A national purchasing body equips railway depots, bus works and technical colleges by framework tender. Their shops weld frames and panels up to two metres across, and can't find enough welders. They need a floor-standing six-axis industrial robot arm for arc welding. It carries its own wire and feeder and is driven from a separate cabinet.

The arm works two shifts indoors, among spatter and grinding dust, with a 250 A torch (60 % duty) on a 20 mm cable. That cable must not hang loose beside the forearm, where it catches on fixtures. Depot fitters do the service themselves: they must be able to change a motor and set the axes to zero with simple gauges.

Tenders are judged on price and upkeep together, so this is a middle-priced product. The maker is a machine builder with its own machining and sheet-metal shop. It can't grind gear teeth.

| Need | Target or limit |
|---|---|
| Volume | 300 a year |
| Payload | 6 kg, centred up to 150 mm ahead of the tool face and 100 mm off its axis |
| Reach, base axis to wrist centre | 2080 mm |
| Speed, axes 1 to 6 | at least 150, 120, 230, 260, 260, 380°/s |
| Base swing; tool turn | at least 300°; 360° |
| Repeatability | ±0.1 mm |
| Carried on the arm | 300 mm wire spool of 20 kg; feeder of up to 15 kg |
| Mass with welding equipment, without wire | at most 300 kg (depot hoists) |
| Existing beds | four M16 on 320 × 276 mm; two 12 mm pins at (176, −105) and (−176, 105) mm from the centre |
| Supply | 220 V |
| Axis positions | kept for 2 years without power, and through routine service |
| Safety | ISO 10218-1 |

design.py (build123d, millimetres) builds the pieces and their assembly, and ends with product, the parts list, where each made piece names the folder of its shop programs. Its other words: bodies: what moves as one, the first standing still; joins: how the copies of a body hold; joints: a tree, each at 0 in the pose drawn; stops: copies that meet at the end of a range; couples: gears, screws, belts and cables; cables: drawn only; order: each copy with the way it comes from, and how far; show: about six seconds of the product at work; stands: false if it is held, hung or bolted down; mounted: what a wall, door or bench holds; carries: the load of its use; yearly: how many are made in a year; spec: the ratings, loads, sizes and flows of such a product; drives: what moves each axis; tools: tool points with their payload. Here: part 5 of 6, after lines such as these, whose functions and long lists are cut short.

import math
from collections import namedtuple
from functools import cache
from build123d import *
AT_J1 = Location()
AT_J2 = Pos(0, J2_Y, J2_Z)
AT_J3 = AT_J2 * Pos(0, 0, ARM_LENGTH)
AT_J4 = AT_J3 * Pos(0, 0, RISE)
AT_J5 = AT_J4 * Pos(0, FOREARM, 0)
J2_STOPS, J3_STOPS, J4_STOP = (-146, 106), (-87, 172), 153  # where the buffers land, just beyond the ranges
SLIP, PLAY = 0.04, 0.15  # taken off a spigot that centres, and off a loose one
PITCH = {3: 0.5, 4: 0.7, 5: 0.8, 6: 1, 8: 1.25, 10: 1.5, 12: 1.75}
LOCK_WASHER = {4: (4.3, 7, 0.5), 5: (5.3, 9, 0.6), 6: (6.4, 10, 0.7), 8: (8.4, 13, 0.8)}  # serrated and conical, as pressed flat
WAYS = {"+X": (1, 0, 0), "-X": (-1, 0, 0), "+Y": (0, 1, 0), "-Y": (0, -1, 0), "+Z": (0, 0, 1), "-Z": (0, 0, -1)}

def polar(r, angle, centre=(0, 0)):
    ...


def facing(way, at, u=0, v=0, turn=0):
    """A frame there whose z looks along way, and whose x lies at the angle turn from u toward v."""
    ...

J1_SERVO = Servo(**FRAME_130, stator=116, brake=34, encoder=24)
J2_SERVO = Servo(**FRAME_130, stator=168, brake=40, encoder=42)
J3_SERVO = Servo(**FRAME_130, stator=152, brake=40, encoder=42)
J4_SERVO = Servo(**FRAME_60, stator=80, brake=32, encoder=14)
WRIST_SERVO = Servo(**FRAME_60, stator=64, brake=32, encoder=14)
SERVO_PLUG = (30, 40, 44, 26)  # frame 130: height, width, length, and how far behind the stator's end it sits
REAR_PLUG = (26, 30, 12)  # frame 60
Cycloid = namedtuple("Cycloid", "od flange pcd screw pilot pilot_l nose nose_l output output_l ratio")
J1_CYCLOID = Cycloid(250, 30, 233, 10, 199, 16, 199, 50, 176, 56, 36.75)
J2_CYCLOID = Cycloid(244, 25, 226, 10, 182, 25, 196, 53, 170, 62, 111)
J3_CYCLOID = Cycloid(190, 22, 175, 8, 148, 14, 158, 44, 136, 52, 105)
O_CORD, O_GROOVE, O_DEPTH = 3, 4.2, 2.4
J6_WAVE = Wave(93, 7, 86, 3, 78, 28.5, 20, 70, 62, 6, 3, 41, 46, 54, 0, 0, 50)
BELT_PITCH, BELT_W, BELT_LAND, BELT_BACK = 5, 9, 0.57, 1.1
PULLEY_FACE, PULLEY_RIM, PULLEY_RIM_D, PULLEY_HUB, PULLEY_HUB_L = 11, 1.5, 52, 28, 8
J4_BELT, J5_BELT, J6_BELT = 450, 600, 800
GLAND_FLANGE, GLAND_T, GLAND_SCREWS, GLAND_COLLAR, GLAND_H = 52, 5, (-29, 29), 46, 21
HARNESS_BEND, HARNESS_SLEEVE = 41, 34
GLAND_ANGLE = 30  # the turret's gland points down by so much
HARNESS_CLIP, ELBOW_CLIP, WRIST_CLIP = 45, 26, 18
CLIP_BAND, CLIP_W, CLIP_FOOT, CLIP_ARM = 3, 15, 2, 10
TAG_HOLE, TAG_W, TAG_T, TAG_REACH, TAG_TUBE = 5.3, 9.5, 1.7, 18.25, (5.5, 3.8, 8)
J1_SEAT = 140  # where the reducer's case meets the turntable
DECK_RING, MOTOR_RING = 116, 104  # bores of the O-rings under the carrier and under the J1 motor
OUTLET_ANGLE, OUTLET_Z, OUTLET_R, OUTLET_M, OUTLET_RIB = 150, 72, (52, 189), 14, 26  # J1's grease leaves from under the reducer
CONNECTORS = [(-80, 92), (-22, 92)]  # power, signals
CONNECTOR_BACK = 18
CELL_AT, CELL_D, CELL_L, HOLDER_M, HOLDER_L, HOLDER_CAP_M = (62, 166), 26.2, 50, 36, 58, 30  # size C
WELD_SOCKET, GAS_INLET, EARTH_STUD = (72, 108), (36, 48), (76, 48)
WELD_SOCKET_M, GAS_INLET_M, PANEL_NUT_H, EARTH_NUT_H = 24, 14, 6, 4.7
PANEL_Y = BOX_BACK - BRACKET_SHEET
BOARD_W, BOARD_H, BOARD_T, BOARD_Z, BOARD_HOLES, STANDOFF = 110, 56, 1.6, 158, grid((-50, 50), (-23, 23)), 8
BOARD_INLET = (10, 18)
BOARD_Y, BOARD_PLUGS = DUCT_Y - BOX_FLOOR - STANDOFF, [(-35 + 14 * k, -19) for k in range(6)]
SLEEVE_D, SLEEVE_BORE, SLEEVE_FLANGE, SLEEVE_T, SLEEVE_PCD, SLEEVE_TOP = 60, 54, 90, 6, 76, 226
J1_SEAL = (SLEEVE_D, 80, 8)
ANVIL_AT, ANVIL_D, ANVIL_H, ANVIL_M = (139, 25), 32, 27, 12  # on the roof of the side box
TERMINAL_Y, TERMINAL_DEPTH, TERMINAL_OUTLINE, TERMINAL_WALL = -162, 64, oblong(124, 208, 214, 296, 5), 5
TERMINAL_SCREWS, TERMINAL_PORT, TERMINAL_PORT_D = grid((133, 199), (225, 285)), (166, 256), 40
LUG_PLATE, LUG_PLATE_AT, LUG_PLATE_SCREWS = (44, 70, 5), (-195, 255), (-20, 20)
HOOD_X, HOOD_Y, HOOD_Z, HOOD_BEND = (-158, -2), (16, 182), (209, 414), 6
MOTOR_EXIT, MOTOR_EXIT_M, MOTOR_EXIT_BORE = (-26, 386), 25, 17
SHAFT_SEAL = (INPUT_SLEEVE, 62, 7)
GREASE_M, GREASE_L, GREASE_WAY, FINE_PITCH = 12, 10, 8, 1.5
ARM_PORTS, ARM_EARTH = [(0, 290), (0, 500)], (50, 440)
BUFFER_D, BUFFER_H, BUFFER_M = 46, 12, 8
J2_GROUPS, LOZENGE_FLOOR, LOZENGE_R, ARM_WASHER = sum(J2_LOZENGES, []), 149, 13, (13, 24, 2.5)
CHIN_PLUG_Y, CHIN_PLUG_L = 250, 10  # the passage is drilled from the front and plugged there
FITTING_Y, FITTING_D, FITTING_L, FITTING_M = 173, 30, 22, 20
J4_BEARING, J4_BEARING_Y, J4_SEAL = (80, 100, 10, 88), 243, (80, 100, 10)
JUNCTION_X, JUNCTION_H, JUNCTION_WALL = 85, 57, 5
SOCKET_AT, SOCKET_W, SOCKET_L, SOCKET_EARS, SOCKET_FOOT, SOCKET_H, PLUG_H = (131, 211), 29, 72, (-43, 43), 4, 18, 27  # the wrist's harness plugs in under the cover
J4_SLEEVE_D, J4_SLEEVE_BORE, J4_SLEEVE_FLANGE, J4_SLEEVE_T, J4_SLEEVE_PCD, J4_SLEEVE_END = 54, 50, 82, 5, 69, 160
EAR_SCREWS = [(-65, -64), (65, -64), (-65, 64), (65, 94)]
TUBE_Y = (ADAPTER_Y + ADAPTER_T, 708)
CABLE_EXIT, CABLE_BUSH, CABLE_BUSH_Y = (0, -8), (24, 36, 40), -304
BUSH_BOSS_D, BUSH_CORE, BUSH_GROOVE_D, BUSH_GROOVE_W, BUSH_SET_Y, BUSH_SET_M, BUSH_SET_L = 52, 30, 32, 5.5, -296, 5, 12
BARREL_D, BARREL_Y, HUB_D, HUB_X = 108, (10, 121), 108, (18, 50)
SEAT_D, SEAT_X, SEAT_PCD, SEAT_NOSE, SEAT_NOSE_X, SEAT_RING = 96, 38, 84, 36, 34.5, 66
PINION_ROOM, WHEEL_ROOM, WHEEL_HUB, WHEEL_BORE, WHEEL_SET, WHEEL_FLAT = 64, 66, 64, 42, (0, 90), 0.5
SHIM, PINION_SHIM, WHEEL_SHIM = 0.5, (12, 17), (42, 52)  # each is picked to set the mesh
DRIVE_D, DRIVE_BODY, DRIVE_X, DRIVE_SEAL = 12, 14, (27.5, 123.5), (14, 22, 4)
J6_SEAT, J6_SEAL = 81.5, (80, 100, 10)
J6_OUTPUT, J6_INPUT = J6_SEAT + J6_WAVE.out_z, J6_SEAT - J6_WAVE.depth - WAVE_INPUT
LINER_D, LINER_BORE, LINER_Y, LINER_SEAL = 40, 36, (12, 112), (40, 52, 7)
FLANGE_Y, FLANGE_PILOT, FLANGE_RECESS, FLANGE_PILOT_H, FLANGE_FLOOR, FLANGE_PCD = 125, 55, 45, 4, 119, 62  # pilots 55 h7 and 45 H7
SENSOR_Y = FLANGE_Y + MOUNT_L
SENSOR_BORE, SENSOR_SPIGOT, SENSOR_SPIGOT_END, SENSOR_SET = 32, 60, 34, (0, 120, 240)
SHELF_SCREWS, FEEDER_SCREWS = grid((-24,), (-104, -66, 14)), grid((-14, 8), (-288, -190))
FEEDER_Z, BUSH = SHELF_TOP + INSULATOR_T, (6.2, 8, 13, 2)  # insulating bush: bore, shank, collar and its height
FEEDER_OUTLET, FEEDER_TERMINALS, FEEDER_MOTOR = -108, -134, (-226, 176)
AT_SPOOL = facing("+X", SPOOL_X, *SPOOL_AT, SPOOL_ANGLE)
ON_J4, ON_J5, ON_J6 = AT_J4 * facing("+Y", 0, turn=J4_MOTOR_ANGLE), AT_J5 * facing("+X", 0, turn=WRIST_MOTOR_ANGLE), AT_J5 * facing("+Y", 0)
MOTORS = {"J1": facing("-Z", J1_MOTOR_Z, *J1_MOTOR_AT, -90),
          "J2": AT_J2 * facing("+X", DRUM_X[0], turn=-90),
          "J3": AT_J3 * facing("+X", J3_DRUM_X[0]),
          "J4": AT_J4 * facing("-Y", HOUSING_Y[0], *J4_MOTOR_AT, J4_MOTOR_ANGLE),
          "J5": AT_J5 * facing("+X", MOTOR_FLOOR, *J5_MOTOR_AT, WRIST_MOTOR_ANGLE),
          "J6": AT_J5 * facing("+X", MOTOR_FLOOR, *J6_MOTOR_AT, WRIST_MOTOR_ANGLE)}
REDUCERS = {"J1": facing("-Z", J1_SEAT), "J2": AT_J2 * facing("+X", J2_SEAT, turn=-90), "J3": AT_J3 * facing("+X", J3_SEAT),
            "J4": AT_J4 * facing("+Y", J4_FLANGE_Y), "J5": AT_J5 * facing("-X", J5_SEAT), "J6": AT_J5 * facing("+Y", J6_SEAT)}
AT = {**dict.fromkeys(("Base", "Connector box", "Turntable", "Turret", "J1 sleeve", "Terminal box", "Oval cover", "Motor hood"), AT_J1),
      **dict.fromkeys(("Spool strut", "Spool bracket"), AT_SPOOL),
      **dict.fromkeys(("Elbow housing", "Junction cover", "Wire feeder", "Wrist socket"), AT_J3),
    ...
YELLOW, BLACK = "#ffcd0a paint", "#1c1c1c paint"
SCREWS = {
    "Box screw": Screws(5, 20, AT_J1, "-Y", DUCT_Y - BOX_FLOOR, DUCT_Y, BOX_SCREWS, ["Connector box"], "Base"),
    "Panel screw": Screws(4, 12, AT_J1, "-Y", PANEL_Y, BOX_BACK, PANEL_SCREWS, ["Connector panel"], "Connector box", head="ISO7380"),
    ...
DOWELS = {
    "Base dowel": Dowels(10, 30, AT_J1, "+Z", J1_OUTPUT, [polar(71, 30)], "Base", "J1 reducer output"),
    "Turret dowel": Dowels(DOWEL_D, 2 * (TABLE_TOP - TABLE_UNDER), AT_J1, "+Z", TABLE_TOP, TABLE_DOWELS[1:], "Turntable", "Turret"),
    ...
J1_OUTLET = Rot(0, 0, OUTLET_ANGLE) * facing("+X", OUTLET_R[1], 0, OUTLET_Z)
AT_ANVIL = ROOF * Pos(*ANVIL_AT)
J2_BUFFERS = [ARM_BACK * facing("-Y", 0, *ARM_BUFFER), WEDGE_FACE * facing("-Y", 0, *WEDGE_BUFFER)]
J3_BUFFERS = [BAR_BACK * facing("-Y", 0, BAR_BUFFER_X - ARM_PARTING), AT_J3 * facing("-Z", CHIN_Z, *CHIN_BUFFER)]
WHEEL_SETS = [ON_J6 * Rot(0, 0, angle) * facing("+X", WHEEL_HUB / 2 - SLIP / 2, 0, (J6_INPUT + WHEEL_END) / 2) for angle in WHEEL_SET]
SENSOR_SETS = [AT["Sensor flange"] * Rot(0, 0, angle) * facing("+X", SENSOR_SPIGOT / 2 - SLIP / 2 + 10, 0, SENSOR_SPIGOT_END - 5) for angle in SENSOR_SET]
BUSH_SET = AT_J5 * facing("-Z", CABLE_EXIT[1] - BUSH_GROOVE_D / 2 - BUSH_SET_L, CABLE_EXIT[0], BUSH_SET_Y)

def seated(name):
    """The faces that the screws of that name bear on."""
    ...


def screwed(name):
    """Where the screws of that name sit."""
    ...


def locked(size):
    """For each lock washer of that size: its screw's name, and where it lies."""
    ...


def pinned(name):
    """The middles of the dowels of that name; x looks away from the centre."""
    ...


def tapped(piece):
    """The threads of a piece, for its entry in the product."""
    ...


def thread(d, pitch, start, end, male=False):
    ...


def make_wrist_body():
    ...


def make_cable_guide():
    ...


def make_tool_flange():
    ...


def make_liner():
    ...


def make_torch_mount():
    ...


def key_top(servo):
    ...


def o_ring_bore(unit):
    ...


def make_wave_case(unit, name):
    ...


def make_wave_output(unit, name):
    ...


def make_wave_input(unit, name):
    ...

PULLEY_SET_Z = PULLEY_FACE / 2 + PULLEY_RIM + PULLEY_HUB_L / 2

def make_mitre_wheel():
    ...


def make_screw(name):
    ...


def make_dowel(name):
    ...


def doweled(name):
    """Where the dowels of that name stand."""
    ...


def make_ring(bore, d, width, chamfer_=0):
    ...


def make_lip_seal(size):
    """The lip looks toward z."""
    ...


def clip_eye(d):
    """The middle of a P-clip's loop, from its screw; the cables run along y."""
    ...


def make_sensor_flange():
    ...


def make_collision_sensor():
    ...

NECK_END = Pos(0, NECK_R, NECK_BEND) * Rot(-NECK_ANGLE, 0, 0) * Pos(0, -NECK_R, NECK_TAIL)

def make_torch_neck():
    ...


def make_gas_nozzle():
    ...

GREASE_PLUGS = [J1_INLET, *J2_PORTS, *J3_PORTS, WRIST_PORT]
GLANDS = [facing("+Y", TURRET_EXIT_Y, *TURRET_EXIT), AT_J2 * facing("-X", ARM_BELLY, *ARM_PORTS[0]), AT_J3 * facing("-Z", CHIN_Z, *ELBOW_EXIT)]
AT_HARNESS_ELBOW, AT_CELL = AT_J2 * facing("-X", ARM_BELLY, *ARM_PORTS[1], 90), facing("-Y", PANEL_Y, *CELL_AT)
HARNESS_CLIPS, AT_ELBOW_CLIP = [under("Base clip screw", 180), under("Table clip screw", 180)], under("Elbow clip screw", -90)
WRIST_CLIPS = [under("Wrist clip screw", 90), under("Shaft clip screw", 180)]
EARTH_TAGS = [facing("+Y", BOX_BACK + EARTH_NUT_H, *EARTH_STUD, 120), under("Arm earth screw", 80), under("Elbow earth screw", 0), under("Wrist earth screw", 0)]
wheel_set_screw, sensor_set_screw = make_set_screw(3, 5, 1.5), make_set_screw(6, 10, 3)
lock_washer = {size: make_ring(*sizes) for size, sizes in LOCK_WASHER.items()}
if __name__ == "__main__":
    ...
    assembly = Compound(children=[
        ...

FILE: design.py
        *[at * make_screw("Wrist clip screw") for at in screwed("Wrist clip screw")],  # Wrist clip screw
        *[at * make_screw("Wrist earth screw") for at in screwed("Wrist earth screw")],  # Wrist earth screw
        *[at * make_screw("J5 case screw") for at in screwed("J5 case screw")],  # J5 case screw
        *[at * make_screw("Seat screw") for at in screwed("Seat screw")],  # Seat screw
        *[at * make_screw("J5 pulley screw") for at in screwed("J5 pulley screw")],  # J5 pulley screw
        *[at * make_screw("Pinion end screw") for at in screwed("Pinion end screw")],  # Pinion end screw
        *[at * make_screw("Pulley end screw") for at in screwed("Pulley end screw")],  # Pulley end screw
        *[at * make_screw("Wrist motor screw") for at in screwed("Wrist motor screw")],  # Wrist motor screw
        *[at * make_screw("Wrist plate screw") for at in screwed("Wrist plate screw")],  # Wrist plate screw
        *[at * make_screw("Side cover screw") for at in screwed("Side cover screw")],  # Side cover screw
        *[at * make_screw("Left lid screw") for at in screwed("Left lid screw")],  # Left lid screw
        *[at * make_screw("Small lid screw") for at in screwed("Small lid screw")],  # Small lid screw
        AT["Wrist body"] * make_wrist_body(),  # Wrist body
        AT["Mitre wheel"] * make_mitre_wheel(),  # Mitre wheel
        ON_J6 * Pos(0, 0, J6_INPUT - SHIM) * make_ring(*WHEEL_SHIM, SHIM),  # Wheel shim
        *[at * Pos(0, 0, -WHEEL_FLAT) * wheel_set_screw for at in WHEEL_SETS],  # Wheel set screw
        AT["Cable guide"] * make_cable_guide(),  # Cable guide
        AT["Tool flange"] * make_tool_flange(),  # Tool flange
        AT["Liner"] * make_liner(),  # Liner
        AT["Torch mount"] * make_torch_mount(),  # Torch mount
        AT["Sensor flange"] * make_sensor_flange(),  # Sensor flange
        REDUCERS["J6"] * make_wave_case(J6_WAVE, "J6 reducer case"),  # J6 reducer case
        REDUCERS["J6"] * make_wave_output(J6_WAVE, "J6 reducer output"),  # J6 reducer output
        REDUCERS["J6"] * make_wave_input(J6_WAVE, "J6 reducer input"),  # J6 reducer input
        AT_J5 * facing("-Y", BARREL_Y[1]) * make_lip_seal(J6_SEAL),  # J6 seal
        AT_J5 * facing("-Y", J6_OUTPUT + LINER_SEAL[2]) * make_lip_seal(LINER_SEAL),  # Liner seal
        AT["Sensor flange"] * make_collision_sensor(),  # Collision sensor
        AT["Sensor flange"] * make_torch_neck(),  # Torch neck
        AT["Sensor flange"] * NECK_END * make_gas_nozzle(),  # Gas nozzle
        *[at * make_screw("Wrist body screw") for at in screwed("Wrist body screw")],  # Wrist body screw
        *[at * make_screw("J6 case screw") for at in screwed("J6 case screw")],  # J6 case screw
        *[at * make_screw("Guide screw") for at in screwed("Guide screw")],  # Guide screw
        *[at * make_screw("Tool flange screw") for at in screwed("Tool flange screw")],  # Tool flange screw
        *[at * make_screw("Torch mount screw") for at in screwed("Torch mount screw")],  # Torch mount screw
        *[at * make_screw("Sensor screw") for at in screwed("Sensor screw")],  # Sensor screw
        *[at * sensor_set_screw for at in SENSOR_SETS],  # Sensor set screw
        *[at * make_dowel("Flange dowel") for at in doweled("Flange dowel")],  # Flange dowel
        *[at * make_dowel("Mount dowel") for at in doweled("Mount dowel")],  # Mount dowel
        *[at * lock_washer[4] for _, at in locked(4)],  # M4 lock washer
        *[at * lock_washer[5] for _, at in locked(5)],  # M5 lock washer
        *[at * lock_washer[6] for _, at in locked(6)],  # M6 lock washer
        *[at * lock_washer[8] for _, at in locked(8)],  # M8 lock washer
    ])


# ================================================================ pieces
A356, ALUMINIUM, STEEL, C45, GEAR_STEEL = "aluminium A356", "aluminium 6061-T6", "mild steel S235", "steel C45", "case-hardening steel 16MnCr5"
MADE = [("cast iron", BLACK, ["Base"]),
        ("ductile iron", YELLOW, ["Turntable"]),
        (A356, BLACK, ["Connector box"]),
        (A356, YELLOW, ["Turret", "Oval cover", "Terminal box", "Lower arm", "Elbow housing", "Junction cover", "Belt cover", "Forearm tube", "Wrist carrier", "Side cover", "Wrist body"]),
        (ALUMINIUM, YELLOW, ["Forearm flange", "J4 sleeve"]),
        (ALUMINIUM, "aluminium", ["J4 pulley", "J5 pulley", "J6 pulley", "Bearing seat"]),
        ("aluminium 5052-H32", YELLOW, ["Motor hood", "Arm cap", "Left lid", "Small lid"]),
        (STEEL, YELLOW, ["Side plate", "Cable tab"]),
        (STEEL, BLACK, ["Connector panel", "Feeder shelf"]),
        ("structural steel S355", BLACK, ["Stop blade"]),
        (STEEL, "#e6e4de paint", ["Spool bracket", "Spool arm"]),
        (STEEL, "#77746e paint", ["Spool strut"]),
        (STEEL, "zinc steel", ["J4 motor plate", "Wrist motor plate"]),
        (C45, "steel", ["J1 sleeve", "J4 shaft", "Drive shaft", "Pulley spacer", "Tool flange"]),
        (GEAR_STEEL, "steel", ["Centre gear", "Pinion"]),
        ("stainless steel 304", "stainless steel", ["Liner"]),
        ("phenolic laminate", "black plastic", ["Torch mount"]),
        ("acetal (POM)", "black plastic", ["Feeder insulator"]),
        ("PA12", "black plastic", ["Cable guide"]),
        ("ABS", "#f1efe9 plastic", ["Guard disc", "Guard band"]),
        ("FR4", "green plastic", ["Battery board"])]
pieces = {name: {"folder": name.lower().replace(" ", "_"), "material": material, "finish": finish} for material, finish, names in MADE for name in names}


def buy(name, what, material, finish, grams, *threads, **words):
    threads = [*threads, *(tapped(name) if name in AT else [])]
    pieces[name] = {"bought": what, "material": material, "finish": finish, "grams": grams, **({"threads": threads} if threads else {}), **words}


def stem(d, pitch, length):
    return thread(d, pitch, (0, 0, 0), (0, 0, -length), True)


for joint, what, grams in (("J1", "1.3 kW, 8.3 N m, up to 3000 rpm, frame 130", (5000, 1500, 1300, 200)), ("J2", "2.3 kW, 15 N m, up to 3000 rpm, frame 130", (7000, 2300, 1700, 300)),
                           ("J3", "1.5 kW, 4.8 N m, up to 5000 rpm, frame 130", (5800, 1800, 1600, 300)), ("J4", "400 W, 1.27 N m, up to 6000 rpm, frame 60", (950, 300, 400, 70)),
                           ("Wrist", "200 W, 0.64 N m, up to 6000 rpm, frame 60", (650, 200, 380, 70))):
    for part, material, finish, weight in zip(("motor stator", "motor rotor", "brake", "encoder"), ("steel", "steel", "steel", "aluminium"), (BLACK, "steel", BLACK, "aluminium"), grams):
        buy(f"{joint} {part}", f"AC servo motor 220 V, {what}, with 24 V brake, absolute encoder and thermal protector", material, finish, weight)
for joint, what, grams in (("J1", "cycloidal reducer, hollow, size 100C, 36.75 to 1, 980 N m", (7600, 9700, 800)), ("J2", "cycloidal reducer, size 110E, 111 to 1, 1078 N m", (7000, 9900, 500)),
                           ("J3", "cycloidal reducer, size 40E, 105 to 1, 412 N m", (3700, 5200, 400)), ("J4", "strain wave reducer, large-bore unit 32, 50 to 1, 76 N m, bore 56", (1720, 900, 470)),
                           ("J5", "strain wave reducer, short hollow unit 20, 80 to 1, 34 N m, bore 21", (720, 480, 118)), ("J6", "strain wave reducer, large-bore unit 25, 50 to 1, 22 N m, bore 41, input hub with two flats", (600, 450, 250))):
    for part, weight in zip(("case", "output", "input"), grams):
        buy(f"{joint} reducer {part}", what, "alloy steel", "steel", weight)
for name, bore in (("J1", o_ring_bore(J1_CYCLOID)), ("J2", o_ring_bore(J2_CYCLOID)), ("J3", o_ring_bore(J3_CYCLOID)), ("Deck", DECK_RING), ("Sleeve", SLEEVE_D), ("Motor", MOTOR_RING), ("Seat", SEAT_RING)):
    pieces[f"{name} O-ring"] = {"bought": f"ORING {bore}x{O_CORD}"}
for name, size, grams in (("J1 seal", J1_SEAL, 38), ("Input seal", SHAFT_SEAL, 27), ("J4 seal", J4_SEAL, 61), ("J6 seal", J6_SEAL, 61), ("Liner seal", LINER_SEAL, 14), ("Drive seal", DRIVE_SEAL, 2)):
    buy(name, "rotary shaft seal %d x %d x %d, type A, nbr" % size, "rubber", "black rubber", grams)
for joint, length in (("J4", J4_BELT), ("J5", J5_BELT), ("J6", J6_BELT)):
    buy(f"{joint} belt", f"timing belt round-tooth 5 mm, 9 wide, endless, {length} long, {length // BELT_PITCH} teeth", "rubber", "black rubber", round(0.031 * length), flexible=True)
for part, grams in (("outer", 85), ("inner", 66)):
    buy(f"J4 bearing {part} ring", "thin section bearing 80 x 100 x 10, radial, 15 kN", "bearing steel", "ground steel", grams)
    pieces[f"Seat bearing {part} ring"], pieces[f"Pulley bearing {part} ring"] = {"bought": "BEARING 6001"}, {"bought": "BEARING 6801"}
buy("Motor pulley", "timing pulley HTD 5M, 30 teeth, 9 wide, keyed bore 14", "aluminium", "aluminium", 65, thread(4, PITCH[4], (PULLEY_HUB / 2, 0, PULLEY_SET_Z), (key_top(J4_SERVO), 0, PULLEY_SET_Z)))
buy("Mitre pinion", "mitre gear, module 1.5, 40 teeth, hardened and lapped, keyed bore 12", "hardened steel", "steel", 130)
buy("Mitre wheel", "mitre ring gear, module 1.5, 40 teeth, hardened and lapped, bore 42, hub for two set screws", "hardened steel", "steel", 225)
for name, (bore, d), grams in (("Pinion shim", PINION_SHIM, 0.4), ("Wheel shim", WHEEL_SHIM, 2.9)):
    buy(name, f"shim ring {bore} x {d} x {SHIM}, steel", "steel", "steel", grams)
buy("Circlip", "bore circlip DIN 472 28 x 1.2, groove 29.4 x 1.3", "spring steel", "blackened steel", 1.8, flexible=True)
buy("Key", "parallel key DIN6885 A 4 x 4 x 8, steel C45", "steel", "steel", 0.9)
buy("End washer", "large or penny washer M4, 16 x 1.2, zinc steel", "steel", "zinc steel", 1.8)
buy("Cap washer", "cup washer 32 x 8 for a button head screw M8, aluminium", "aluminium", YELLOW, 15)
buy("Dowel", "hardened dowel pin 10 m6 x 30, steel, ISO 8734", "hardened steel", "steel", 18)
for name, pin in DOWELS.items():
    kind = f"ground, with a diamond head of {pin.size - SLIP:g}" if pin.sliding else "ISO 8734"
    buy(name, f"hardened dowel pin {pin.size} m6 x {pin.length}, steel, {kind}", "hardened steel", "steel", round(0.006 * pin.size ** 2 * pin.length * (0.82 if pin.sliding else 1), 1))
for size, grams in ((4, 0.1), (5, 0.2), (6, 0.25), (8, 0.5)):
    buy(f"M{size} lock washer", "serrated conical lock washer M%d, %g x %g x %g, spring steel, zinc flake" % (size, *LOCK_WASHER[size]), "spring steel", "zinc steel", grams)
buy("Grease plug", "taper screw plug DIN906 M12x1.5, steel, hexagon socket 6", "steel", "zinc steel", 7, stem(GREASE_M, FINE_PITCH, GREASE_L))
buy("Drain plug", "taper screw plug DIN906 M14x1.5, steel, hexagon socket 7", "steel", "zinc steel", 10, stem(OUTLET_M, FINE_PITCH, GREASE_L))
buy("Chin plug", "taper screw plug DIN906 M20x1.5, steel, hexagon socket 10", "steel", YELLOW, 20, stem(FITTING_M, FINE_PITCH, CHIN_PLUG_L))
buy("Eye bolt", "eye bolt DIN580 M10, 230 kg, steel C15E, zinc-plated", "steel", YELLOW, 93, stem(10, PITCH[10], 17))
buy("Stop anvil", "rest pad 32 x 27 with stud M12, hardened steel", "hardened steel", YELLOW, 185, stem(ANVIL_M, PITCH[ANVIL_M], 18))
buy("Spare gland", "cable gland M20 x 1.5 with blind insert, nylon", "nylon", YELLOW, 16, stem(FITTING_M, FINE_PITCH, 10))
buy("Arm buffer", "polyurethane buffer 46 x 12 on a steel plate, stud M8", "polyurethane", YELLOW, 60, stem(BUFFER_M, PITCH[BUFFER_M], 12))
buy("Elbow buffer", "polyurethane buffer 30 x 22 on a steel plate, stud M8", "polyurethane", YELLOW, 32, stem(BUFFER_M, PITCH[BUFFER_M], 10))
buy("J4 buffer", "polyurethane buffer sleeve 16 x 12 for a pin of 10, 90 Shore A", "polyurethane", "black rubber", 1.8)
buy("Harness gland", "split cable gland with two-screw flange, for a 44 mm hole, insert for a bundle of 35", "nylon", "black plastic", 38)
buy("Angled gland", f"split cable gland, angled {GLAND_ANGLE} degrees, with two-screw flange, for a 44 mm hole, insert for a bundle of 35", "nylon", "black plastic", 40)
buy("Harness elbow", "split conduit elbow 90 degrees with two-screw flange, for a 44 mm hole, insert for a bundle of 35", "nylon", "black plastic", 42)
buy("Motor gland", "cable gland M25 x 1.5, nylon, IP68, with a slit insert for two cables", "nylon", "black plastic", 19, stem(MOTOR_EXIT_M, FINE_PITCH, 9))
buy("Cable bush", "split bush 24 x 36 x 40, interlocking halves with a retaining groove, nylon", "nylon", "black plastic", 24)
buy("Grommet", "oblong rubber grommet for a slot 32 x 52", "rubber", "black rubber", 5)
buy("Insulating bush", "insulating shoulder bush M6, collar 13 x 2, shank 8 x 5.8, nylon", "nylon", "#f1efe9 plastic", 0.4)
for name, d, grams in (("Harness clip", HARNESS_CLIP, 34), ("Elbow clip", ELBOW_CLIP, 22), ("Wrist clip", WRIST_CLIP, 17)):
    buy(name, f"rubber-lined P-clip {d} x {CLIP_W}, long foot, M6", "steel", "zinc steel", grams)
buy("Earth tag", "bare ring terminal 6 mm2, M5", "copper", "tin", 1.6)
buy("Standoff", "male-female hexagon standoff M3 x 8 + 6, 5.5 across flats, brass", "brass", "brass", 1.8, thread(3, PITCH[3], (0, 0, -0.75), (0, 0, -6), True), thread(3, PITCH[3], (0, 0, STANDOFF), (0, 0, 2)))
buy("Panel connector", "heavy-duty rectangular connector, size 16B, panel housing with keyed insert, 40 poles and earth, 500 V 16 A", "aluminium", BLACK, 240)
buy("Signal connector", "heavy-duty rectangular connector, size 16B, panel housing with keyed insert, 72 poles and earth, 250 V 10 A", "aluminium", BLACK, 240)
for name, grams in (("Wrist socket", 45), ("Wrist plug", 55)):
    buy(name, "rectangular connector pair with side entries, keyed and latching, 25 poles and earth, 250 V 10 A", "nylon", "black plastic", grams)
buy("Cell", "lithium thionyl chloride cell ER26500, size C, 3.6 V 8.5 Ah", "steel", "#5a3d8a plastic", 53)
buy("Cell holder", "panel holder for one C cell, with lead and keyed plug, M36 x 1.5", "nylon", "black plastic", 28, stem(HOLDER_M, FINE_PITCH, 14), thread(HOLDER_CAP_M, FINE_PITCH, (0, 0, 4), (0, 0, -5)))
buy("Holder cap", "screw cap with contact for a C cell holder, M30 x 1.5", "nylon", "black plastic", 16, stem(HOLDER_CAP_M, FINE_PITCH, 8))
buy("Weld socket", "welding cable panel socket 35-50, 400 A, insulated, M24 x 1.5", "brass", "black plastic", 110, stem(WELD_SOCKET_M, FINE_PITCH, 26))
buy("Gas inlet", "bulkhead gas coupling for 6 mm hose, M14 x 1.5", "brass", "blackened steel", 45, stem(GAS_INLET_M, FINE_PITCH, 20))
for name, m, grams in (("Socket nut", WELD_SOCKET_M, 20), ("Inlet nut", GAS_INLET_M, 8), ("Gland nut", MOTOR_EXIT_M, 19), ("Holder nut", HOLDER_M, 33)):
    buy(name, f"lock nut M{m} x 1.5, brass", "brass", "brass", grams, thread(m, FINE_PITCH, (0, 0, 0), (0, 0, PANEL_NUT_H)))
buy("Earth terminal", "earth bonding terminal on a mounting plate", "brass", YELLOW, 170)
# The hub is empty: the spool, and the conduit from it to the feeder, are the user's.
buy("Spool hub", "spool hub with friction brake for 300 mm spools, bore 52, 20 kg", "nylon", "#f1efe9 plastic", 260)
buy("Wire feeder", "wire feeder, four rolls, 24 V 80 W, with gas valve", "aluminium", BLACK, 3800)
buy("Sensor flange", "adapter flange for a collision sensor, spigot 60, with locating pin and pin hole", "aluminium", "aluminium", 370)
for name, material, finish, grams in (("Collision sensor", "aluminium", "aluminium", 380), ("Torch neck", "copper", BLACK, 950), ("Gas nozzle", "copper", "chrome", 60)):
    buy(name, "robot MIG torch 250 A at 60 %, air-cooled, with collision sensor", material, finish, grams)
pieces.update({name: {"bought": what} for name, what in (("Pinion set screw", "ISO4026 M6x8"), ("Pulley set screw", "ISO4026 M4x5"), ("Wheel set screw", "ISO4026 M3x5"), ("Sensor set screw", "ISO4026 M6x10"),
                                                         ("Bush set screw", f"ISO4026 M{BUSH_SET_M}x{BUSH_SET_L}"), ("Earth nut", "ISO4032 M5"), ("Bracket nut", "ISO7040 M8"))})
pieces["Arm washer"] = {"bought": "ISO7089 M12", "finish": YELLOW}
pieces.update({name: {"bought": f"{s.head} M{s.size}x{s.length}", "finish": s.finish} for name, s in SCREWS.items()})

COUNT = {"Standoff": 4, "Eye bolt": 2, "Bracket nut": 2, "Key": 2, "End washer": 2, "Wrist motor stator": 2, "Wrist brake": 2, "Wrist encoder": 2, "Wrist motor plate": 2, "Earth nut": 2, "Wrist clip": 2,
         "Arm washer": len(J2_GROUPS), "Insulating bush": len(FEEDER_SCREWS), "Wheel set screw": len(WHEEL_SET), "Sensor set screw": len(SENSOR_SET), **{name: len(s.spots) for name, s in {**SCREWS, **DOWELS}.items()}}


def copies(*names):
    """All copies of these pieces; a name that ends in a number is one copy."""
    return [copy for name in names for copy in ([name] if name.rpartition("-")[2].isdigit() else [f"{name}-{k + 1}" for k in range(COUNT.get(name, 1))])]


def lock_washers(*names):
    """The copies that lie under these screws."""
    return [f"M{size} lock washer-{k + 1}" for size in LOCK_WASHER for k, (name, _) in enumerate(locked(size)) if name in names]


def fasteners(names):
    """The screws, lock washers and dowels that sit in these pieces."""
    screws = [name for name, s in SCREWS.items() if s.into in names]
    return screws + lock_washers(*screws) + [name for name, pin in DOWELS.items() if pin.tight in names]


def housing(joint, k=""):
    return [f"{joint} motor stator{k}", f"{joint} brake{k}", f"{joint} encoder{k}"]


# ================================================================ bodies and joints
BODIES = {
    "base": ["Base", "Connector box", "Connector panel", "Battery board", "Panel connector", "Weld socket", "Socket nut", "Gas inlet", "Inlet nut", "Earth nut", "Standoff", "J1 sleeve",
             "J1 reducer output", "Deck O-ring", "Sleeve O-ring", "Harness clip-1", "Earth tag-1", "Signal connector", "Cell holder", "Holder nut", "Cell", "Holder cap", "Stop blade", "Drain plug"],
    "turret": ["Turntable", "Turret", "J1 reducer case", "J1 O-ring", *housing("J1"), "J1 seal", "Dowel", "Grease plug-1", "Grease plug-2", "Grease plug-3", "Arm buffer-2", "Side plate", "Cable tab", "Terminal box",
               "Earth terminal", "Oval cover", "Eye bolt", "Stop anvil", "Angled gland", "Spool strut", "Spool bracket", "Spool arm", "Guard disc", "Guard band", "Spool hub", "Bracket nut",
               "J2 reducer case", "J2 O-ring", *housing("J2"), "Input seal-1", "Motor O-ring", "Motor hood", "Motor gland", "Gland nut", "Harness clip-2"],
    "J1 gear": ["Centre gear", "J1 reducer input"],
    "J1 rotor": ["J1 motor rotor", "Pinion", "Pinion set screw"],
    "lower arm": ["Lower arm", "J2 reducer output", "J3 reducer output", "Arm buffer-1", "Elbow buffer-1", "Arm washer", "Arm cap", "Cap washer", "Harness gland-1", "Harness elbow", "Earth tag-2"],
    "J2 rotor": ["J2 motor rotor", "J2 reducer input"],
    "elbow": ["Elbow housing", "Junction cover", "Feeder shelf", "Wire feeder", "Spare gland", "Chin plug", "J3 reducer case", "J3 O-ring", *housing("J3"), "Input seal-2", "Grease plug-4", "Grease plug-5",
              "Feeder insulator", "Insulating bush", "Wrist socket", "Wrist plug", "Elbow buffer-2",
              "Harness gland-2", "Elbow clip", "Earth tag-3", "Belt cover", "J4 sleeve", "J4 motor plate", *housing("J4"), "J4 reducer case", "J4 belt", "J4 bearing outer ring", "J4 seal"],
    "J3 rotor": ["J3 motor rotor", "J3 reducer input"],
    "J4 input": ["J4 reducer input", "J4 pulley"],
    "J4 rotor": ["J4 motor rotor", "Motor pulley-1", "Pulley set screw-1"],
    "forearm": ["J4 shaft", "J4 reducer output", "J4 bearing inner ring", "Forearm flange", "J4 buffer", "Forearm tube", "Wrist carrier", "Side cover", "Left lid", "Small lid", *housing("Wrist"), "Wrist motor plate",
                "J5 reducer case", "J5 belt", "J6 belt", "Wrist clip", "Grommet", "Cable bush", "Bush set screw", "Earth tag-4"],
    "J5 input": ["J5 reducer input", "J5 pulley", "Pulley bearing outer ring"],
    "J5 rotor": ["Wrist motor rotor-1", "Motor pulley-2", "Pulley set screw-2"],
    "wrist": ["Wrist body", "Bearing seat", "J5 reducer output", "Seat bearing outer ring", "Circlip", "J6 reducer case", "J6 seal", "Liner", "Cable guide", "Drive seal", "Seat O-ring", "Grease plug-6"],
    "J6 shaft": ["Drive shaft", "Mitre pinion", "Pinion shim", "J6 pulley", "Pulley spacer", "Key", "End washer", "Seat bearing inner ring", "Pulley bearing inner ring"],
    "J6 rotor": ["Wrist motor rotor-2", "Motor pulley-3", "Pulley set screw-3"],
    "J6 input": ["Mitre wheel", "Wheel shim", "Wheel set screw", "J6 reducer input"],
    "flange": ["Tool flange", "J6 reducer output", "Liner seal", "Torch mount", "Sensor flange", "Collision sensor", "Sensor set screw", "Torch neck", "Gas nozzle"]}


def xyz(vector):
    return [round(c, 3) for c in vector]


def hinge(name, on, moves, at, axis, span=None):
    return {"name": name, "type": "hinge", "on": on, "moves": moves, "at": xyz(at.position), "axis": list(WAYS[axis]), **({"range": span} if span else {})}


def couple(follows, drive, follower, driver, **words):
    return {"follows": follows, "drive": drive, "between": copies(follower, driver), **words}


def reduced(follows, joint, unit):
    return couple(follows, joint, f"{joint} reducer input", f"{joint} reducer output", ratio=unit.ratio * (1 if isinstance(unit, Cycloid) else -1), unit=True)


def drive(joint, motor, k, rated, peak, speed, **words):
    return {"joint": joint, "by": [f"{motor} motor stator-{k}", f"{motor} motor rotor-{k}"], "rated": rated, "peak": peak, "speed": speed, "brake": True, **words}


# ================================================================ harness and torch cable
def way_on(body, frame, *points):
    """Points (x, y, z) of a frame, each with the way that the cable runs there."""
    return [(body, (frame * Pos(*at)).position, ((frame * Pos(*way)).position - frame.position).normalized()) for at, way in points]


def beside(route, u, v):
    """The way of one cable in a bundle, so far from its middle."""
    last = route[0][2]
    side, out = (Vector(1, 0, 0) - last * last.X).normalized(), []
    for body, at, way in route:
        side, last = side - (way + last) * (side.dot(way) / (1 + last.dot(way))), way
        out.append((body, at + side * u + side.cross(way) * v, way))
    return out


def cable(d, *routes, finish="black rubber"):
    return {"d": d, "finish": finish, "through": [[body, xyz(at), xyz(way)] for route in routes for body, at, way in route]}


def spiral(body, y0, y1, angle, count):
    """So many points a quarter turn apart, clockwise about the forearm's axis from that angle on."""
    pitch = (y1 - y0) / (count - 1)
    spots = [(polar(COIL_R, angle - 90 * k), polar(COIL_R * math.pi / 2, angle - 90 * k - 90), y0 + k * pitch) for k in range(count)]
    return way_on(body, AT_J4, *[((x, y, z), (dx, pitch, dz)) for (x, z), (dx, dz), y in spots])


def through_clip(body, at, d, way):
    """In at one edge of a clip and out at the other."""
    return way_on(body, Pos((at * Pos(*clip_eye(d))).position), *[(Vector(way) * end * CLIP_W / 2, way) for end in (-1, 1)])


def through_gland(body, at, inward=False):
    return way_on(body, at, *[((0, 0, z), DOWN if inward else UP) for z in (-14, GLAND_H + 2)[::-1 if inward else 1]])


def through_bend(body, at, *angles):
    """Out through a fitting that turns toward its y; the last angle is its mouth."""
    return way_on(body, at, ((0, 0, -14), UP), ((0, 0, GLAND_T), UP), *[((0, *polar(HARNESS_BEND, 180 - a, (HARNESS_BEND, GLAND_T))), (0, *polar(1, 90 - a))) for a in angles])


def on_tag(body, k, leaving):
    return way_on(body, EARTH_TAGS[k], ((TAG_REACH, 0, TAG_TUBE[0] / 2), RIGHT if leaving else LEFT))


RIGHT, LEFT, AHEAD, BACK, UP, DOWN = WAYS.values()
COIL_R = 53
# Between the clips the bundle hangs free, and takes the turn of J1 as twist.
THROUGH_J1 = (way_on("base", AT_J1, ((0, -205, 37), AHEAD)) + through_clip("base", HARNESS_CLIPS[0], HARNESS_CLIP, AHEAD) + way_on("base", AT_J1, ((0, -50, 29), (0, 1, -0.1)), ((0, 0, 76), UP), ((0, 0, SLEEVE_TOP), UP))
              + way_on("turret", AT_J1, ((0, 0, 358), UP), ((0, -52, 410), BACK), ((0, -104, 358), DOWN), ((2, -104, 316), (0.1, 0, -1)), ((50, -84, 250), (0.75, 0.5, -0.45)))
              + through_clip("turret", HARNESS_CLIPS[1], HARNESS_CLIP, AHEAD))
TO_J2 = way_on("turret", AT_J1, ((52, 66, 274), (-0.4, 0.6, 0.7)), ((36, 130, 338), (0, 0.9, 0.4))) + through_bend("turret", GLANDS[0], GLAND_ANGLE)
# The loop is long enough to keep its bends wide when J2 is fully forward and its two ends lie side by side
J2_LOOP = (way_on("turret", AT_J1, ((0, 350, 300), (-0.65, 0.75, -0.15)), ((-210, 520, 500), (-0.15, 0.15, 1)))
           + way_on("lower arm", AT_J2, ((-110, 190, 260), (0.35, -0.85, 0.35)), ((-36, 44, 290), (0.72, -0.7, 0))))
THROUGH_ARM = (through_gland("lower arm", GLANDS[1], True) + way_on("lower arm", AT_J2, ((160, 0, ARM_PORTS[0][1] + 48), UP), ((160, 0, ARM_PORTS[1][1] - 48), UP))
               + through_bend("lower arm", AT_HARNESS_ELBOW, 45, 90))
TO_ARM = TO_J2 + J2_LOOP + THROUGH_ARM
# The loop leaves the arm to the right of the plane in which the feeder swings, and crosses it only ahead of the elbow.
J3_LOOP = way_on("lower arm", AT_J2, ((52, 130, ARM_PORTS[1][1] - 2), (0, 1, -0.05))) + way_on("elbow", AT_J3, ((4, 300, -282), (-0.58, 0.8, 0.12)), ((-140, 370, -180), (-0.45, -0.05, 0.9)))
INTO_ELBOW = way_on("elbow", AT_J3, ((-104, 290, -56), (0.7, -0.6, 0.35)), ((-8, 224, -6), (0.55, -0.35, 0.75))) + through_gland("elbow", GLANDS[2], True)
# The welding lines and the cables of J3 go on to their clip in a wide bow, which lets them lie over the drum when J3 is fully up
PAST_ELBOW = way_on("elbow", AT_J3, ((-206, 380, -14), UP), ((-130, 336, 88), (0.75, -0.65, 0.1)))

ELBOW_CLIPPED = through_clip("elbow", AT_ELBOW_CLIP, ELBOW_CLIP, BACK)
TO_FEEDER = way_on("elbow", AT_J3, ((-76, 110, 84), (-0.2, -1, 0.1)), ((-90, 40, 85), BACK), ((-72, -40, 146), (0.4, -0.7, 0.6)))
# The wrist's cables lie two turns round the J4 shaft, between the plug and the shaft's clip, and open and close like a clock spring.
ROUND_J4 = (way_on("elbow", AT_J4, ((106, 202, -8), (-0.55, 0.8, -0.1)), ((58, 224, -30), (-0.85, 0.05, -0.5))) + spiral("elbow", 223, 208, -90, 3) + spiral("forearm", 200, 176, 0, 4)
            + through_clip("forearm", WRIST_CLIPS[1], WRIST_CLIP, DOWN)
            + way_on("forearm", AT_J4, ((26, 170, -39), (-0.88, 0.12, -0.45)), ((0, 193, -33), (-0.3, 0.8, 0.5)), ((-14, 236, -7), (-0.15, 0.95, 0.3)), ((-15, TUBE_Y[0] + 6, 0), AHEAD),
                     ((-50, TUBE_Y[0] + 80, 0), AHEAD), ((-50, TUBE_Y[1] - 80, 0), AHEAD), ((-17, TUBE_Y[1] - 2, 0), AHEAD), ((-17, TUBE_Y[1] + 22, 1), AHEAD))
            + through_clip("forearm", WRIST_CLIPS[0], WRIST_CLIP, AHEAD))
BUNDLE = [("J3", 9), ("J3", 6), ("gas", 6), ("feeder", 6), ("J4", 6.5), ("J4", 5), ("J6", 6.5), ("J6", 5), ("J5", 6.5), ("J5", 5), ("earth", 4)]
BUNDLE_R, WELD_LEAD, TORCH_CABLE, OUTER_R, WRIST_BUNDLE_R = 11, 12, 20, 18, 5
TORCH_BOW, TORCH_BOW_Y = 48, 120  # the crests of the torch cable's S, from the forearm tube's axis and from its ends
OUTER_CABLES, FEEDER_MIDDLE = {"J1": (198, 229), "J2": (293, 324)}, (2, 4.5)


def from_panel(spot, dx=0, dz=0, deep=CONNECTOR_BACK):
    return way_on("base", AT_J1, ((spot[0] + dx, PANEL_Y + deep, spot[1] + dz), AHEAD))


def to_motor(joint, body, servo, power, side):
    """The end of a power or an encoder cable on the motor's plug, which it reaches along side."""
    shift = 1 if power else -1
    if servo.frame > 100:
        end = Vector(servo.frame / 2 + SERVO_PLUG[0] / 2, -side[1] * SERVO_PLUG[1] / 2, SERVO_PLUG[3] - servo.stator + 7 * shift)
    else:
        end = Vector(-side[0] * REAR_PLUG[0] / 2 + 5 * shift * side[1], -side[1] * REAR_PLUG[1] / 2 + 5 * shift * side[0], -servo.stator - servo.brake - servo.encoder - REAR_PLUG[2] / 2)
    return way_on(body, MOTORS[joint], (end, side))


def to_socket(k):
    """From the elbow's gland to one of the five entries of the wrist's socket."""
    x, y, z = JUNCTION_X + SOCKET_H / 2, SOCKET_AT[0] + SOCKET_W / 2, SOCKET_AT[1] + 12 * (k - 2)
    return way_on("elbow", AT_J3, ((44, 212, 140 - 3 * k), (0.8, 0, 0.6)), ((x - 4, y + 42, z - 14), (0.25, -0.7, 0.65)), ((x, y, z), BACK))


def from_plug(k):
    """From the wrist's plug round the J4 shaft, to the clip in the wrist carrier."""
    start = (JUNCTION_X + SOCKET_H + PLUG_H / 2, SOCKET_AT[0] + SOCKET_W / 2, SOCKET_AT[1] + 8 * (k - 2))
    return way_on("elbow", AT_J3, (start, AHEAD)) + beside(ROUND_J4, *polar(WRIST_BUNDLE_R, 72 * k))


def earth_leads(u, v):
    """From the connector to the panel's stud, and on from link to link at that place in the bundle."""
    terminal, port = (TERMINAL_OUTLINE[1][0] - 12, *LUG_PLATE_AT), (TERMINAL_PORT[0], TERMINAL_Y + 10, TERMINAL_PORT[1])
    from_terminal = way_on("turret", AT_J1, (terminal, LEFT), (port, AHEAD), ((140, -40, 262), (-0.3, 1, 0)))
    to_terminal = way_on("turret", AT_J1, ((120, 32, 244), RIGHT), ((160, -20, 250), BACK), (port, BACK), (terminal, RIGHT))
    legs = [[from_panel(CONNECTORS[0], 8, 33), way_on("base", AT_J1, ((0, -290, 108), (0.9, 0, -0.4))), on_tag("base", 0, False)],
            [on_tag("base", 0, True), way_on("base", AT_J1, ((44, -300, 84), (-0.3, 0.9, -0.2))), beside(THROUGH_J1, u, v), to_terminal],
            [from_terminal, beside(TO_ARM, u, v), way_on("lower arm", AT_J2, ((66, 78, 494), (0.6, 0.3, -0.7))), on_tag("lower arm", 1, False)],
            [on_tag("lower arm", 1, True), way_on("lower arm", AT_J2, ((72, 84, 490), (-0.4, 0.9, 0.2))), beside(J3_LOOP + INTO_ELBOW, u, v), way_on("elbow", AT_J3, ((-4, 218, 112), (-0.2, 0, 1))), on_tag("elbow", 2, False)],
            [on_tag("elbow", 2, True), to_socket(4)],
            [from_plug(4), way_on("forearm", AT_J5, ((14, -298, 32), (0.9, 0.3, 0.2)), ((56, -294, 38), (1, 0, 0.3))), on_tag("forearm", 3, False)]]
    return [cable(4, *leg, finish="green plastic") for leg in legs]


def harness():
    """A power and brake cable and an encoder cable to each motor, the welding lines and the earth."""
    found, girth, angle = [], sum(d for _, d in BUNDLE), 0
    for k, (power, d) in enumerate(((True, 9), (False, 6))):
        start, shift, exit_x = CONNECTORS[k], 6 if power else -6, MOTOR_EXIT[0] + (3.5 if power else -5)
        to_j1, to_j2 = [beside(THROUGH_J1, *polar(OUTER_R, OUTER_CABLES[joint][k])) for joint in ("J1", "J2")]
        found.append(cable(d, from_panel(start, -8, -33), to_j1, way_on("turret", AT_J1, ((20, 52, 284 - shift), (-0.75, -0.15, 0.6))), to_motor("J1", "turret", J1_SERVO, power, AHEAD)))
        found.append(cable(d, from_panel(start, 8, -33), to_j2, way_on("turret", AT_J1, ((44, 38 + shift, 330), (-0.35, 0.1, 0.95)), ((2, 60 + shift, 380), (-0.75, 0.55, 0.35)), ((exit_x + 6, 110, 388), AHEAD),
                                                                       ((exit_x, HOOD_Y[1] - 10, MOTOR_EXIT[1]), AHEAD), ((exit_x, HOOD_Y[1] + 35, MOTOR_EXIT[1]), AHEAD), ((-80 + shift, 276, 428), (-0.85, 0, 0.5))),
                           to_motor("J2", "turret", J2_SERVO, power, BACK)))
    for k, (what, d) in enumerate(BUNDLE):
        u, v = polar(BUNDLE_R, angle + 180 * d / girth)
        angle, power, row = angle + 360 * d / girth, k % 2 == 0, (-8 if k % 4 < 2 else 8, -22 + 11 * (k // 4))
        start = from_panel(GAS_INLET, deep=20) if what == "gas" else from_panel(CONNECTORS[not power], *row)
        trunk, clipped = THROUGH_J1 + TO_ARM + J3_LOOP, (u - FEEDER_MIDDLE[0], v - FEEDER_MIDDLE[1])
        if what == "earth":
            found += earth_leads(u, v)
            continue
        if what == "J3":
            way = [beside(trunk + PAST_ELBOW, u, v), beside(ELBOW_CLIPPED, *clipped), way_on("elbow", AT_J3, ((-84, 150, -6), (-0.4, -0.2, -0.9)), ((-122 + 14 * power, 114, -62), BACK)), to_motor("J3", "elbow", J3_SERVO, power, AHEAD)]
        elif what in ("gas", "feeder"):
            way = [beside(trunk + PAST_ELBOW, u, v), beside(ELBOW_CLIPPED + TO_FEEDER, *clipped), way_on("elbow", AT_J3, ((-12 + 18 * power, FEEDER_TERMINALS, FEEDER_Z + 56), BACK))]
        elif what == "J4":
            way = [beside(trunk + INTO_ELBOW, u, v), way_on("elbow", AT_J4, ((-4, 208, -84), (-0.3, 0, 1)), ((-42, 212, -56 + 10 * power), (-0.95, 0, 0.1))), to_motor("J4", "elbow", J4_SERVO, power, RIGHT)]
        else:
            tail = way_on("forearm", AT_J5, ((-24, -296, 36 + 9 * power), (0, 1, 0.8))) if what == "J5" else way_on("forearm", AT_J5, ((-35, -270 - 5 * power, 56), UP))
            found.append(cable(d, from_plug(k - 6), tail, to_motor(what, "forearm", WRIST_SERVO, power, LEFT if what == "J5" else RIGHT)))
            way = [beside(trunk + INTO_ELBOW, u, v), to_socket(k - 6)]
        found.append(cable(d, start, *way))
    found.append(cable(WELD_LEAD, from_panel(WELD_SOCKET, deep=26), THROUGH_J1, TO_ARM, J3_LOOP, PAST_ELBOW, beside(ELBOW_CLIPPED + TO_FEEDER, *[-c for c in FEEDER_MIDDLE]),
                       way_on("elbow", AT_J3, ((-2, FEEDER_TERMINALS, FEEDER_Z + 36), BACK))))
    # A spatter-proof sleeve covers each loop that hangs outside.
    found += [cable(HARNESS_SLEEVE, TO_J2[-1:], J2_LOOP, THROUGH_ARM[:1]), cable(HARNESS_SLEEVE, THROUGH_ARM[-1:], J3_LOOP)]
    # The torch cable carries current, gas and wire. Its slack lies in an S in the tube, and slides out through the bush as J5 bends; with the split bush out, its end fittings pass the whole way.
    found.append(cable(TORCH_CABLE, way_on("elbow", AT_J4, ((0, FEEDER_OUTLET, 0), AHEAD), ((3, J4_SLEEVE_END, 0), AHEAD)),
                       way_on("forearm", AT_J4, ((5, TUBE_Y[0], 8), (0, 1, -0.4)), ((5, TUBE_Y[0] + TORCH_BOW_Y, -TORCH_BOW), AHEAD),
                              ((5, TUBE_Y[1] - TORCH_BOW_Y, TORCH_BOW), AHEAD), ((4, TUBE_Y[1], -8), (0, 1, -0.4))),
                       way_on("forearm", AT_J5, *[((CABLE_EXIT[0], y, CABLE_EXIT[1]), AHEAD) for y in (CABLE_BUSH_Y, CABLE_BUSH_Y + CABLE_BUSH[2])], ((0, -135, -24), AHEAD)),
                       way_on("wrist", AT_J5, ((0, BARREL_Y[0], 0), (0, 1, 0.1))), way_on("flange", AT_J5, ((0, FLANGE_Y, 0), AHEAD), ((0, SENSOR_Y + SENSOR_SPIGOT_END + 0.5, 0), AHEAD))))
    found.append(cable(2.5, way_on("base", AT_CELL, ((-HOLDER_CAP_M / 2 - 1, 0, 6 - HOLDER_L), LEFT)), way_on("base", AT["Battery board"], ((*BOARD_INLET, BOARD_T + 7), DOWN)), finish="red plastic"))
    for k, (x, y) in enumerate(BOARD_PLUGS):
        found.append(cable(2.5, way_on("base", AT["Battery board"], ((x, y, BOARD_T + 7), UP)), way_on("base", AT_J1, ((CONNECTORS[1][0] - 10 + 4 * k, PANEL_Y + CONNECTOR_BACK, CONNECTORS[1][1] + 33), BACK)), finish="red plastic"))
    return found


# ================================================================ order of assembly
def put(way, *names, travel=300):
    way = list(WAYS[way]) if way in WAYS else way
    return {"put": [c for name in names for c in ([name] if name[0] == "@" else copies(name))], "from": way, "travel": travel}


def looking(at):
    return xyz(Plane(at).z_dir)


def screw_in(*names):
    """Lock washers first, then their screws."""
    return [{"put": these, "from": looking(seated(name)[0]), "travel": SCREWS[name].length + SCREWS[name].sunk + 20} for name in names for these in (lock_washers(name), copies(name)) if these]


def set_in(name, *places):
    """Each copy along its own axis; a name that ends in a number is the first of them."""
    piece, _, first = name.rpartition("-") if name[-1].isdigit() else (name, "", 1)
    return [{"put": [f"{piece}-{int(first) + k}"], "from": looking(at), "travel": 40} for k, at in enumerate(places)]


def pin_in(*names):
    return [step for name in names for step in set_in(name, *pinned(name))]


def group(name, first, *steps):
    return {"group": name, "steps": [{"put": copies(*first)}, *steps]}


def reducer(joint):
    return [f"{joint} reducer {part}" for part in ("case", "output", "input")]


def motor(joint, k=""):
    return [*housing(joint, k), f"{joint} motor rotor{k}"]


def belted_motor(name, kind, k, n, screws):
    """A small motor on its plate, with its pulley."""
    shaft, plate_ = looking(MOTORS[name]), f"{kind} motor plate-{k}"
    return group(f"{name} motor", motor(kind, f"-{k}"), put(tuple(shaft), plate_), put(tuple(-c for c in shaft), *screws, travel=130), put(tuple(shaft), f"Motor pulley-{n}"),
                 put(tuple(xyz(Plane(MOTORS[name]).x_dir)), f"Pulley set screw-{n}", travel=40))


def geared_motor(joint):
    """A large motor with the reducer's input gear bolted to its shaft."""
    return group(f"{joint} motor", motor(joint), put("+X", f"{joint} reducer input"), *screw_in(f"{joint} draw bolt"))


def along_path(copy, *moves):
    return {"put": [copy], "path": [xyz(move) for move in moves]}


def tube_screws(name, way):
    """They go in from the side, between the flanges."""
    return [along_path(copy, Vector(way) * 40, (math.copysign(200, x), 0, 0)) for copy, (x, _) in zip(copies(name), EAR_SCREWS)]


def wound(name):
    return {"put": copies(name), "in_place": "wound"}  # an endless belt is laid over its pulleys while its motor is slid back


ORDER = [
    {"put": ["Base-1"]},
    group("J1 reducer", reducer("J1"), put("+Z", "J1 O-ring"), put("+Z", "Centre gear"), *screw_in("Centre gear screw")),
    group("J1 motor", motor("J1"), put("-Z", "Pinion"), put(tuple(xyz(Plane(AT["Pinion"]).x_dir)), "Pinion set screw", travel=80)),
    group("turret", ["Turntable"], put("+Z", "J1 seal"), put("+Z", "Dowel", "Turret dowel", "Motor O-ring", "Harness clip-2"), *screw_in("Table clip screw"),
          put("-Z", "@J1 reducer"), *screw_in("J1 case screw"), put("+Z", "Turret"), *screw_in("Turret screw"), along_path("@J1 motor", (0, 0, 25), (0, 3, 33), (3, 0, 0), (0, 300, 0)), *screw_in("J1 motor screw")),
    *pin_in("Base dowel"), put("+Y", "Stop blade"), *screw_in("Blade screw"),
    put("+Z", "Deck O-ring"), put("+Z", "@turret"), *screw_in("J1 carrier screw"), put("-Z", "Sleeve O-ring"), put("-Z", "J1 sleeve"), *screw_in("J1 sleeve screw"), put("-Z", "Harness clip-1"), *screw_in("Base clip screw"),
    put("-Y", "Connector box"), *screw_in("Box screw"), put("-Y", "Standoff"), put("-Y", "Battery board"), *screw_in("Board screw"),
    group("panel", ["Connector panel"], put("-Y", "Panel connector", "Signal connector", "Weld socket", "Gas inlet", "Cell holder"), *screw_in("Connector screw", "Signal screw", "Earth screw"),
          put("+Y", "Socket nut", "Inlet nut", "Holder nut", "Earth nut-1"), put("+Y", "Earth tag-1"), put("+Y", "Earth nut-2")),
    put("-Y", "@panel"), *screw_in("Panel screw"), put("-Y", "Cell"), put("-Y", "Holder cap"),
    group("hood", ["Motor hood"], put("+Y", "Motor gland"), put("-Y", "Gland nut")), put("+Y", "@hood"), *screw_in("Hood front screw", "Hood top screw"),
    put("+X", "Input seal-1"), group("J2 reducer", reducer("J2")[:2], put("-X", "J2 O-ring")), put("+X", "@J2 reducer"), *screw_in("J2 case screw"),
    geared_motor("J2"), put("-X", "@J2 motor"), *screw_in("J2 motor screw"), put("+Y", "Angled gland"), *screw_in("Turret gland screw"),
    group("lower arm", ["Lower arm"], put("-X", "Harness gland-1", "Harness elbow", "Earth tag-2"), *screw_in("Arm gland screw", "Arm earth screw"),
          *set_in("Arm buffer", J2_BUFFERS[0]), *set_in("Elbow buffer", J3_BUFFERS[0]), *pin_in("J2 dowel", "J3 dowel")),
    *set_in("Arm buffer-2", J2_BUFFERS[1]), *set_in("Stop anvil", AT_ANVIL), put("+X", "@lower arm"), put("+X", "Arm washer"), *screw_in("J2 arm screw"),
    group("J3 reducer", reducer("J3")[:2], put("-X", "J3 O-ring")), geared_motor("J3"),
    group("J4 reducer", reducer("J4"), put("+Y", "J4 shaft"), *screw_in("J4 shaft screw"), put("-Z", "Grommet"), put("+Y", "J4 bearing outer ring", "J4 bearing inner ring")),
    belted_motor("J4", "J4", 1, 1, ["J4 motor screw"]),
    group("elbow", ["Elbow housing"], put("+X", "Input seal-2"), put("+X", "@J3 reducer"), *screw_in("J3 case screw"), put("-X", "@J3 motor"), *screw_in("J3 motor screw"),
          put("-Y", "@J4 reducer", travel=450), *screw_in("J4 case screw"), put("+Y", "J4 seal"), put("-Y", "J4 pulley"), *screw_in("J4 pulley screw"),
          put("-Y", "@J4 motor", travel=400), wound("J4 belt"), *screw_in("J4 plate screw"), put("-Y", "Belt cover"), *screw_in("Belt cover screw"), put("-Y", "J4 sleeve"), *screw_in("J4 sleeve screw"),
          put("-Z", "Harness gland-2", "Elbow buffer-2"), put("-Y", "Spare gland", travel=30), put("+Y", "Chin plug"), put("-X", "Elbow clip"), put("+X", "Earth tag-3", "Wrist clip-2"),
          put("+X", "Wrist socket", "Wrist plug"), *screw_in("Elbow gland screw", "Elbow clip screw", "Elbow earth screw", "Shaft clip screw", "Socket screw")),
    put("-X", "@elbow"), *screw_in("J3 arm screw"), put("+X", "Arm cap"), put("+X", "Cap washer"), *screw_in("Arm cap screw"),
    group("forearm flange", ["Forearm flange"], *pin_in("Shaft dowel", "Stop dowel", "Rear tube dowel"), put("-Y", "J4 buffer", travel=40)),
    put("+Y", "@forearm flange"), *screw_in("Forearm flange screw"), put("+Y", "Forearm tube"), *tube_screws("Rear tube screw", AHEAD),
    group("bearing seat", ["Bearing seat"], put("-X", "Seat bearing outer ring", "Seat bearing inner ring"), put("-X", "Circlip"), put("+X", "Drive seal"), put("-X", "Seat O-ring"), *pin_in("Seat dowel")),
    group("J6 reducer", reducer("J6"), put("-Y", "Wheel shim"), put("-Y", "Mitre wheel"), *set_in("Wheel set screw", *WHEEL_SETS)),
    belted_motor("J5", "Wrist", 1, 2, copies("Wrist motor screw")[:4]), belted_motor("J6", "Wrist", 2, 3, copies("Wrist motor screw")[4:]),
    group("tool flange", ["Tool flange"], put("-Y", "Liner seal"), *pin_in("Flange dowel")),
    group("wrist body", ["Wrist body"], put("+Y", "Liner"), put("-Y", "Cable guide"), *screw_in("Guide screw")),
    group("wrist", ["Wrist carrier"], along_path("Wrist clip-1", (0, 0, 75), (-150, 0, 0)), put("-X", "Earth tag-4"), *screw_in("Wrist clip screw", "Wrist earth screw"), put("+Y", "Cable bush", travel=60),
          *set_in("Bush set screw", BUSH_SET), *pin_in("Front tube dowel"),
          put("-X", *reducer("J5")), *screw_in("J5 case screw"), put("-X", "@bearing seat"), *screw_in("Seat screw"), put("+X", "Drive shaft"),
          put("+X", "Pulley bearing outer ring", "Pulley bearing inner ring"), put("+X", "J5 pulley"), *screw_in("J5 pulley screw"), put("+X", "Pulley spacer"), put("-X", "Pinion shim"),
          *[along_path(key_, Plane(ON_J5).x_dir * 3, Vector(way) * 100) for key_, way in zip(copies("Key"), (LEFT, RIGHT))], put("-X", "Mitre pinion"),
          put("-X", "End washer-1"), *screw_in("Pinion end screw"),
          put("+X", "@J5 motor"), put("+X", "@J6 motor"), wound("J5 belt"), put("+X", "J6 pulley"), put("+X", "End washer-2"), *screw_in("Pulley end screw"), wound("J6 belt"), *screw_in("Wrist plate screw"),
          put("-X", "@wrist body"), *screw_in("Wrist body screw"), put("+Y", "@J6 reducer"), *screw_in("J6 case screw"), put("+Y", "J6 seal"), put("+Y", "@tool flange"), *screw_in("Tool flange screw")),
    put("+Y", "@wrist"), *tube_screws("Front tube screw", BACK),
    # The reducers and the mitre gears are packed with grease; lids and covers go on with liquid gasket, which is not drawn
    *set_in("Grease plug", *GREASE_PLUGS), *set_in("Drain plug", J1_OUTLET),
    put("+X", "Side cover", "Small lid", "Junction cover", "Side plate"), put("-X", "Left lid"), along_path("Oval cover-1", (0, 0, 15), (0, -300, 0)),
    *screw_in("Side cover screw", "Small lid screw", "Junction screw", "Side plate screw", "Side cap screw", "Left lid screw", "Oval cover screw"),
    put("-Y", "Terminal box"), *screw_in("Terminal box screw"), put("+X", "Earth terminal", "Cable tab"), *screw_in("Terminal screw", "Tab screw"), put("+Z", "Eye bolt", travel=40),
    put("-X", "Spool strut"), *screw_in("Strut screw"),
    group("spool holder", ["Guard disc"], put("-X", "Guard band", "Spool hub"), put("+X", "Spool arm"), put("+X", "Spool bracket"), *screw_in("Spool screw")),
    put("-X", "@spool holder"), *screw_in("Bracket bolt"), put(tuple(xyz(Plane(AT_SPOOL).x_dir)), "Bracket nut", travel=200),
    put("+Z", "Feeder shelf", travel=20), *screw_in("Shelf screw"), put("+Z", "Feeder insulator"), put("+Z", "Wire feeder"), put("-Z", "Insulating bush", travel=30), *screw_in("Feeder screw"),
    group("torch mount", ["Torch mount"], *pin_in("Mount dowel")), put("+Y", "@torch mount"), *screw_in("Torch mount screw"), put("+Y", "Sensor flange"), *screw_in("Sensor screw"),
    put("+Y", "Collision sensor", "Torch neck", "Gas nozzle"), *set_in("Sensor set screw", *SENSOR_SETS)]

PRESSED = [("J1 seal", "Turntable"), ("Input seal-1", "Turret"), ("Input seal-2", "Elbow housing"), ("J4 seal", "Elbow housing"), ("J6 seal", "Wrist body"), ("Dowel", "Turntable"),
           ("J4 bearing inner ring", "J4 shaft"), ("Seat bearing outer ring", "Bearing seat"), ("Seat bearing inner ring", "Drive shaft"), ("Pulley bearing inner ring", "Drive shaft"),
           ("Drive seal", "Bearing seat"), ("Liner", "Wrist body"), ("Liner seal", "Tool flange"), ("J4 buffer", "Stop dowel"),
           *[(copy, pin.tight) for name, pin in DOWELS.items() for copy in copies(name)]]
GLUED = [("Guard band", "Guard disc"), ("Pulley bearing outer ring", "J5 reducer input"), ("Grommet", "J4 shaft")]

product = {
    "name": "Six-axis arc-welding robot arm, 6 kg, 2080 mm",
    "yearly": 300,
    "pieces": pieces,
    "bodies": {body: copies(*names, *fasteners(names)) for body, names in BODIES.items()},
    "joins": [[*copies(*pair), "press"] for pair in PRESSED] + [[*copies(*pair), "glue"] for pair in GLUED] + [["Circlip-1", "Bearing seat-1", "snap"]],
    # J1 meets its blade a degree beyond its range, J2 and J3 their buffers one or two degrees beyond, J4 its groove's ends three beyond; the ranges of J5 and J6 are kept by the controller.
    # The controller also eases J2's starts and stops at long reach, so that the J1 bearing carries no more than its rated 2450 N m.
    "joints": [hinge("J1", "base", "turret", AT_J1 * Pos(0, 0, J1_SEAT), "+Z", [-175, 175]),
               hinge("J2", "turret", "lower arm", REDUCERS["J2"], "+X", [-145, 104]),
               hinge("J3", "lower arm", "elbow", REDUCERS["J3"], "+X", [-85, 170]),
               hinge("J4", "elbow", "forearm", REDUCERS["J4"], "+Y", [-150, 150]),
               hinge("J5", "forearm", "wrist", REDUCERS["J5"], "+X", [-130, 105]),
               hinge("J6", "wrist", "flange", REDUCERS["J6"], "+Y", [-220, 220]),
               hinge("J1 gear", "turret", "J1 gear", REDUCERS["J1"], "-Z"),
               hinge("J1 rotor", "turret", "J1 rotor", MOTORS["J1"], "-Z"),
               hinge("J2 rotor", "turret", "J2 rotor", MOTORS["J2"], "+X"),
               hinge("J3 rotor", "elbow", "J3 rotor", MOTORS["J3"], "-X"),
               hinge("J4 input", "elbow", "J4 input", REDUCERS["J4"], "+Y"),
               hinge("J4 rotor", "elbow", "J4 rotor", MOTORS["J4"], "+Y"),
               hinge("J5 input", "forearm", "J5 input", REDUCERS["J5"], "+X"),
               hinge("J5 rotor", "forearm", "J5 rotor", MOTORS["J5"], "+X"),
               hinge("J6 input", "wrist", "J6 input", REDUCERS["J6"], "+Y"),
               hinge("J6 shaft", "wrist", "J6 shaft", REDUCERS["J5"], "+X"),
               hinge("J6 rotor", "forearm", "J6 rotor", MOTORS["J6"], "+X")],
    "stops": [{"joint": joint, "at": at, "between": copies(*pair)} for joint, at, *pair in (
        ("J1", -176, "Turntable", "Stop blade"), ("J1", 176, "Turntable", "Stop blade"), ("J2", J2_STOPS[0], "Lower arm", "Arm buffer-2"), ("J2", J2_STOPS[1], "Arm buffer-1", "Stop anvil"),
        ("J3", J3_STOPS[0], "Elbow buffer-2", "Lower arm"), ("J3", J3_STOPS[1], "Belt cover", "Elbow buffer-1"),
        ("J4", -J4_STOP, "J4 buffer", "Elbow housing"), ("J4", J4_STOP, "J4 buffer", "Elbow housing"))],
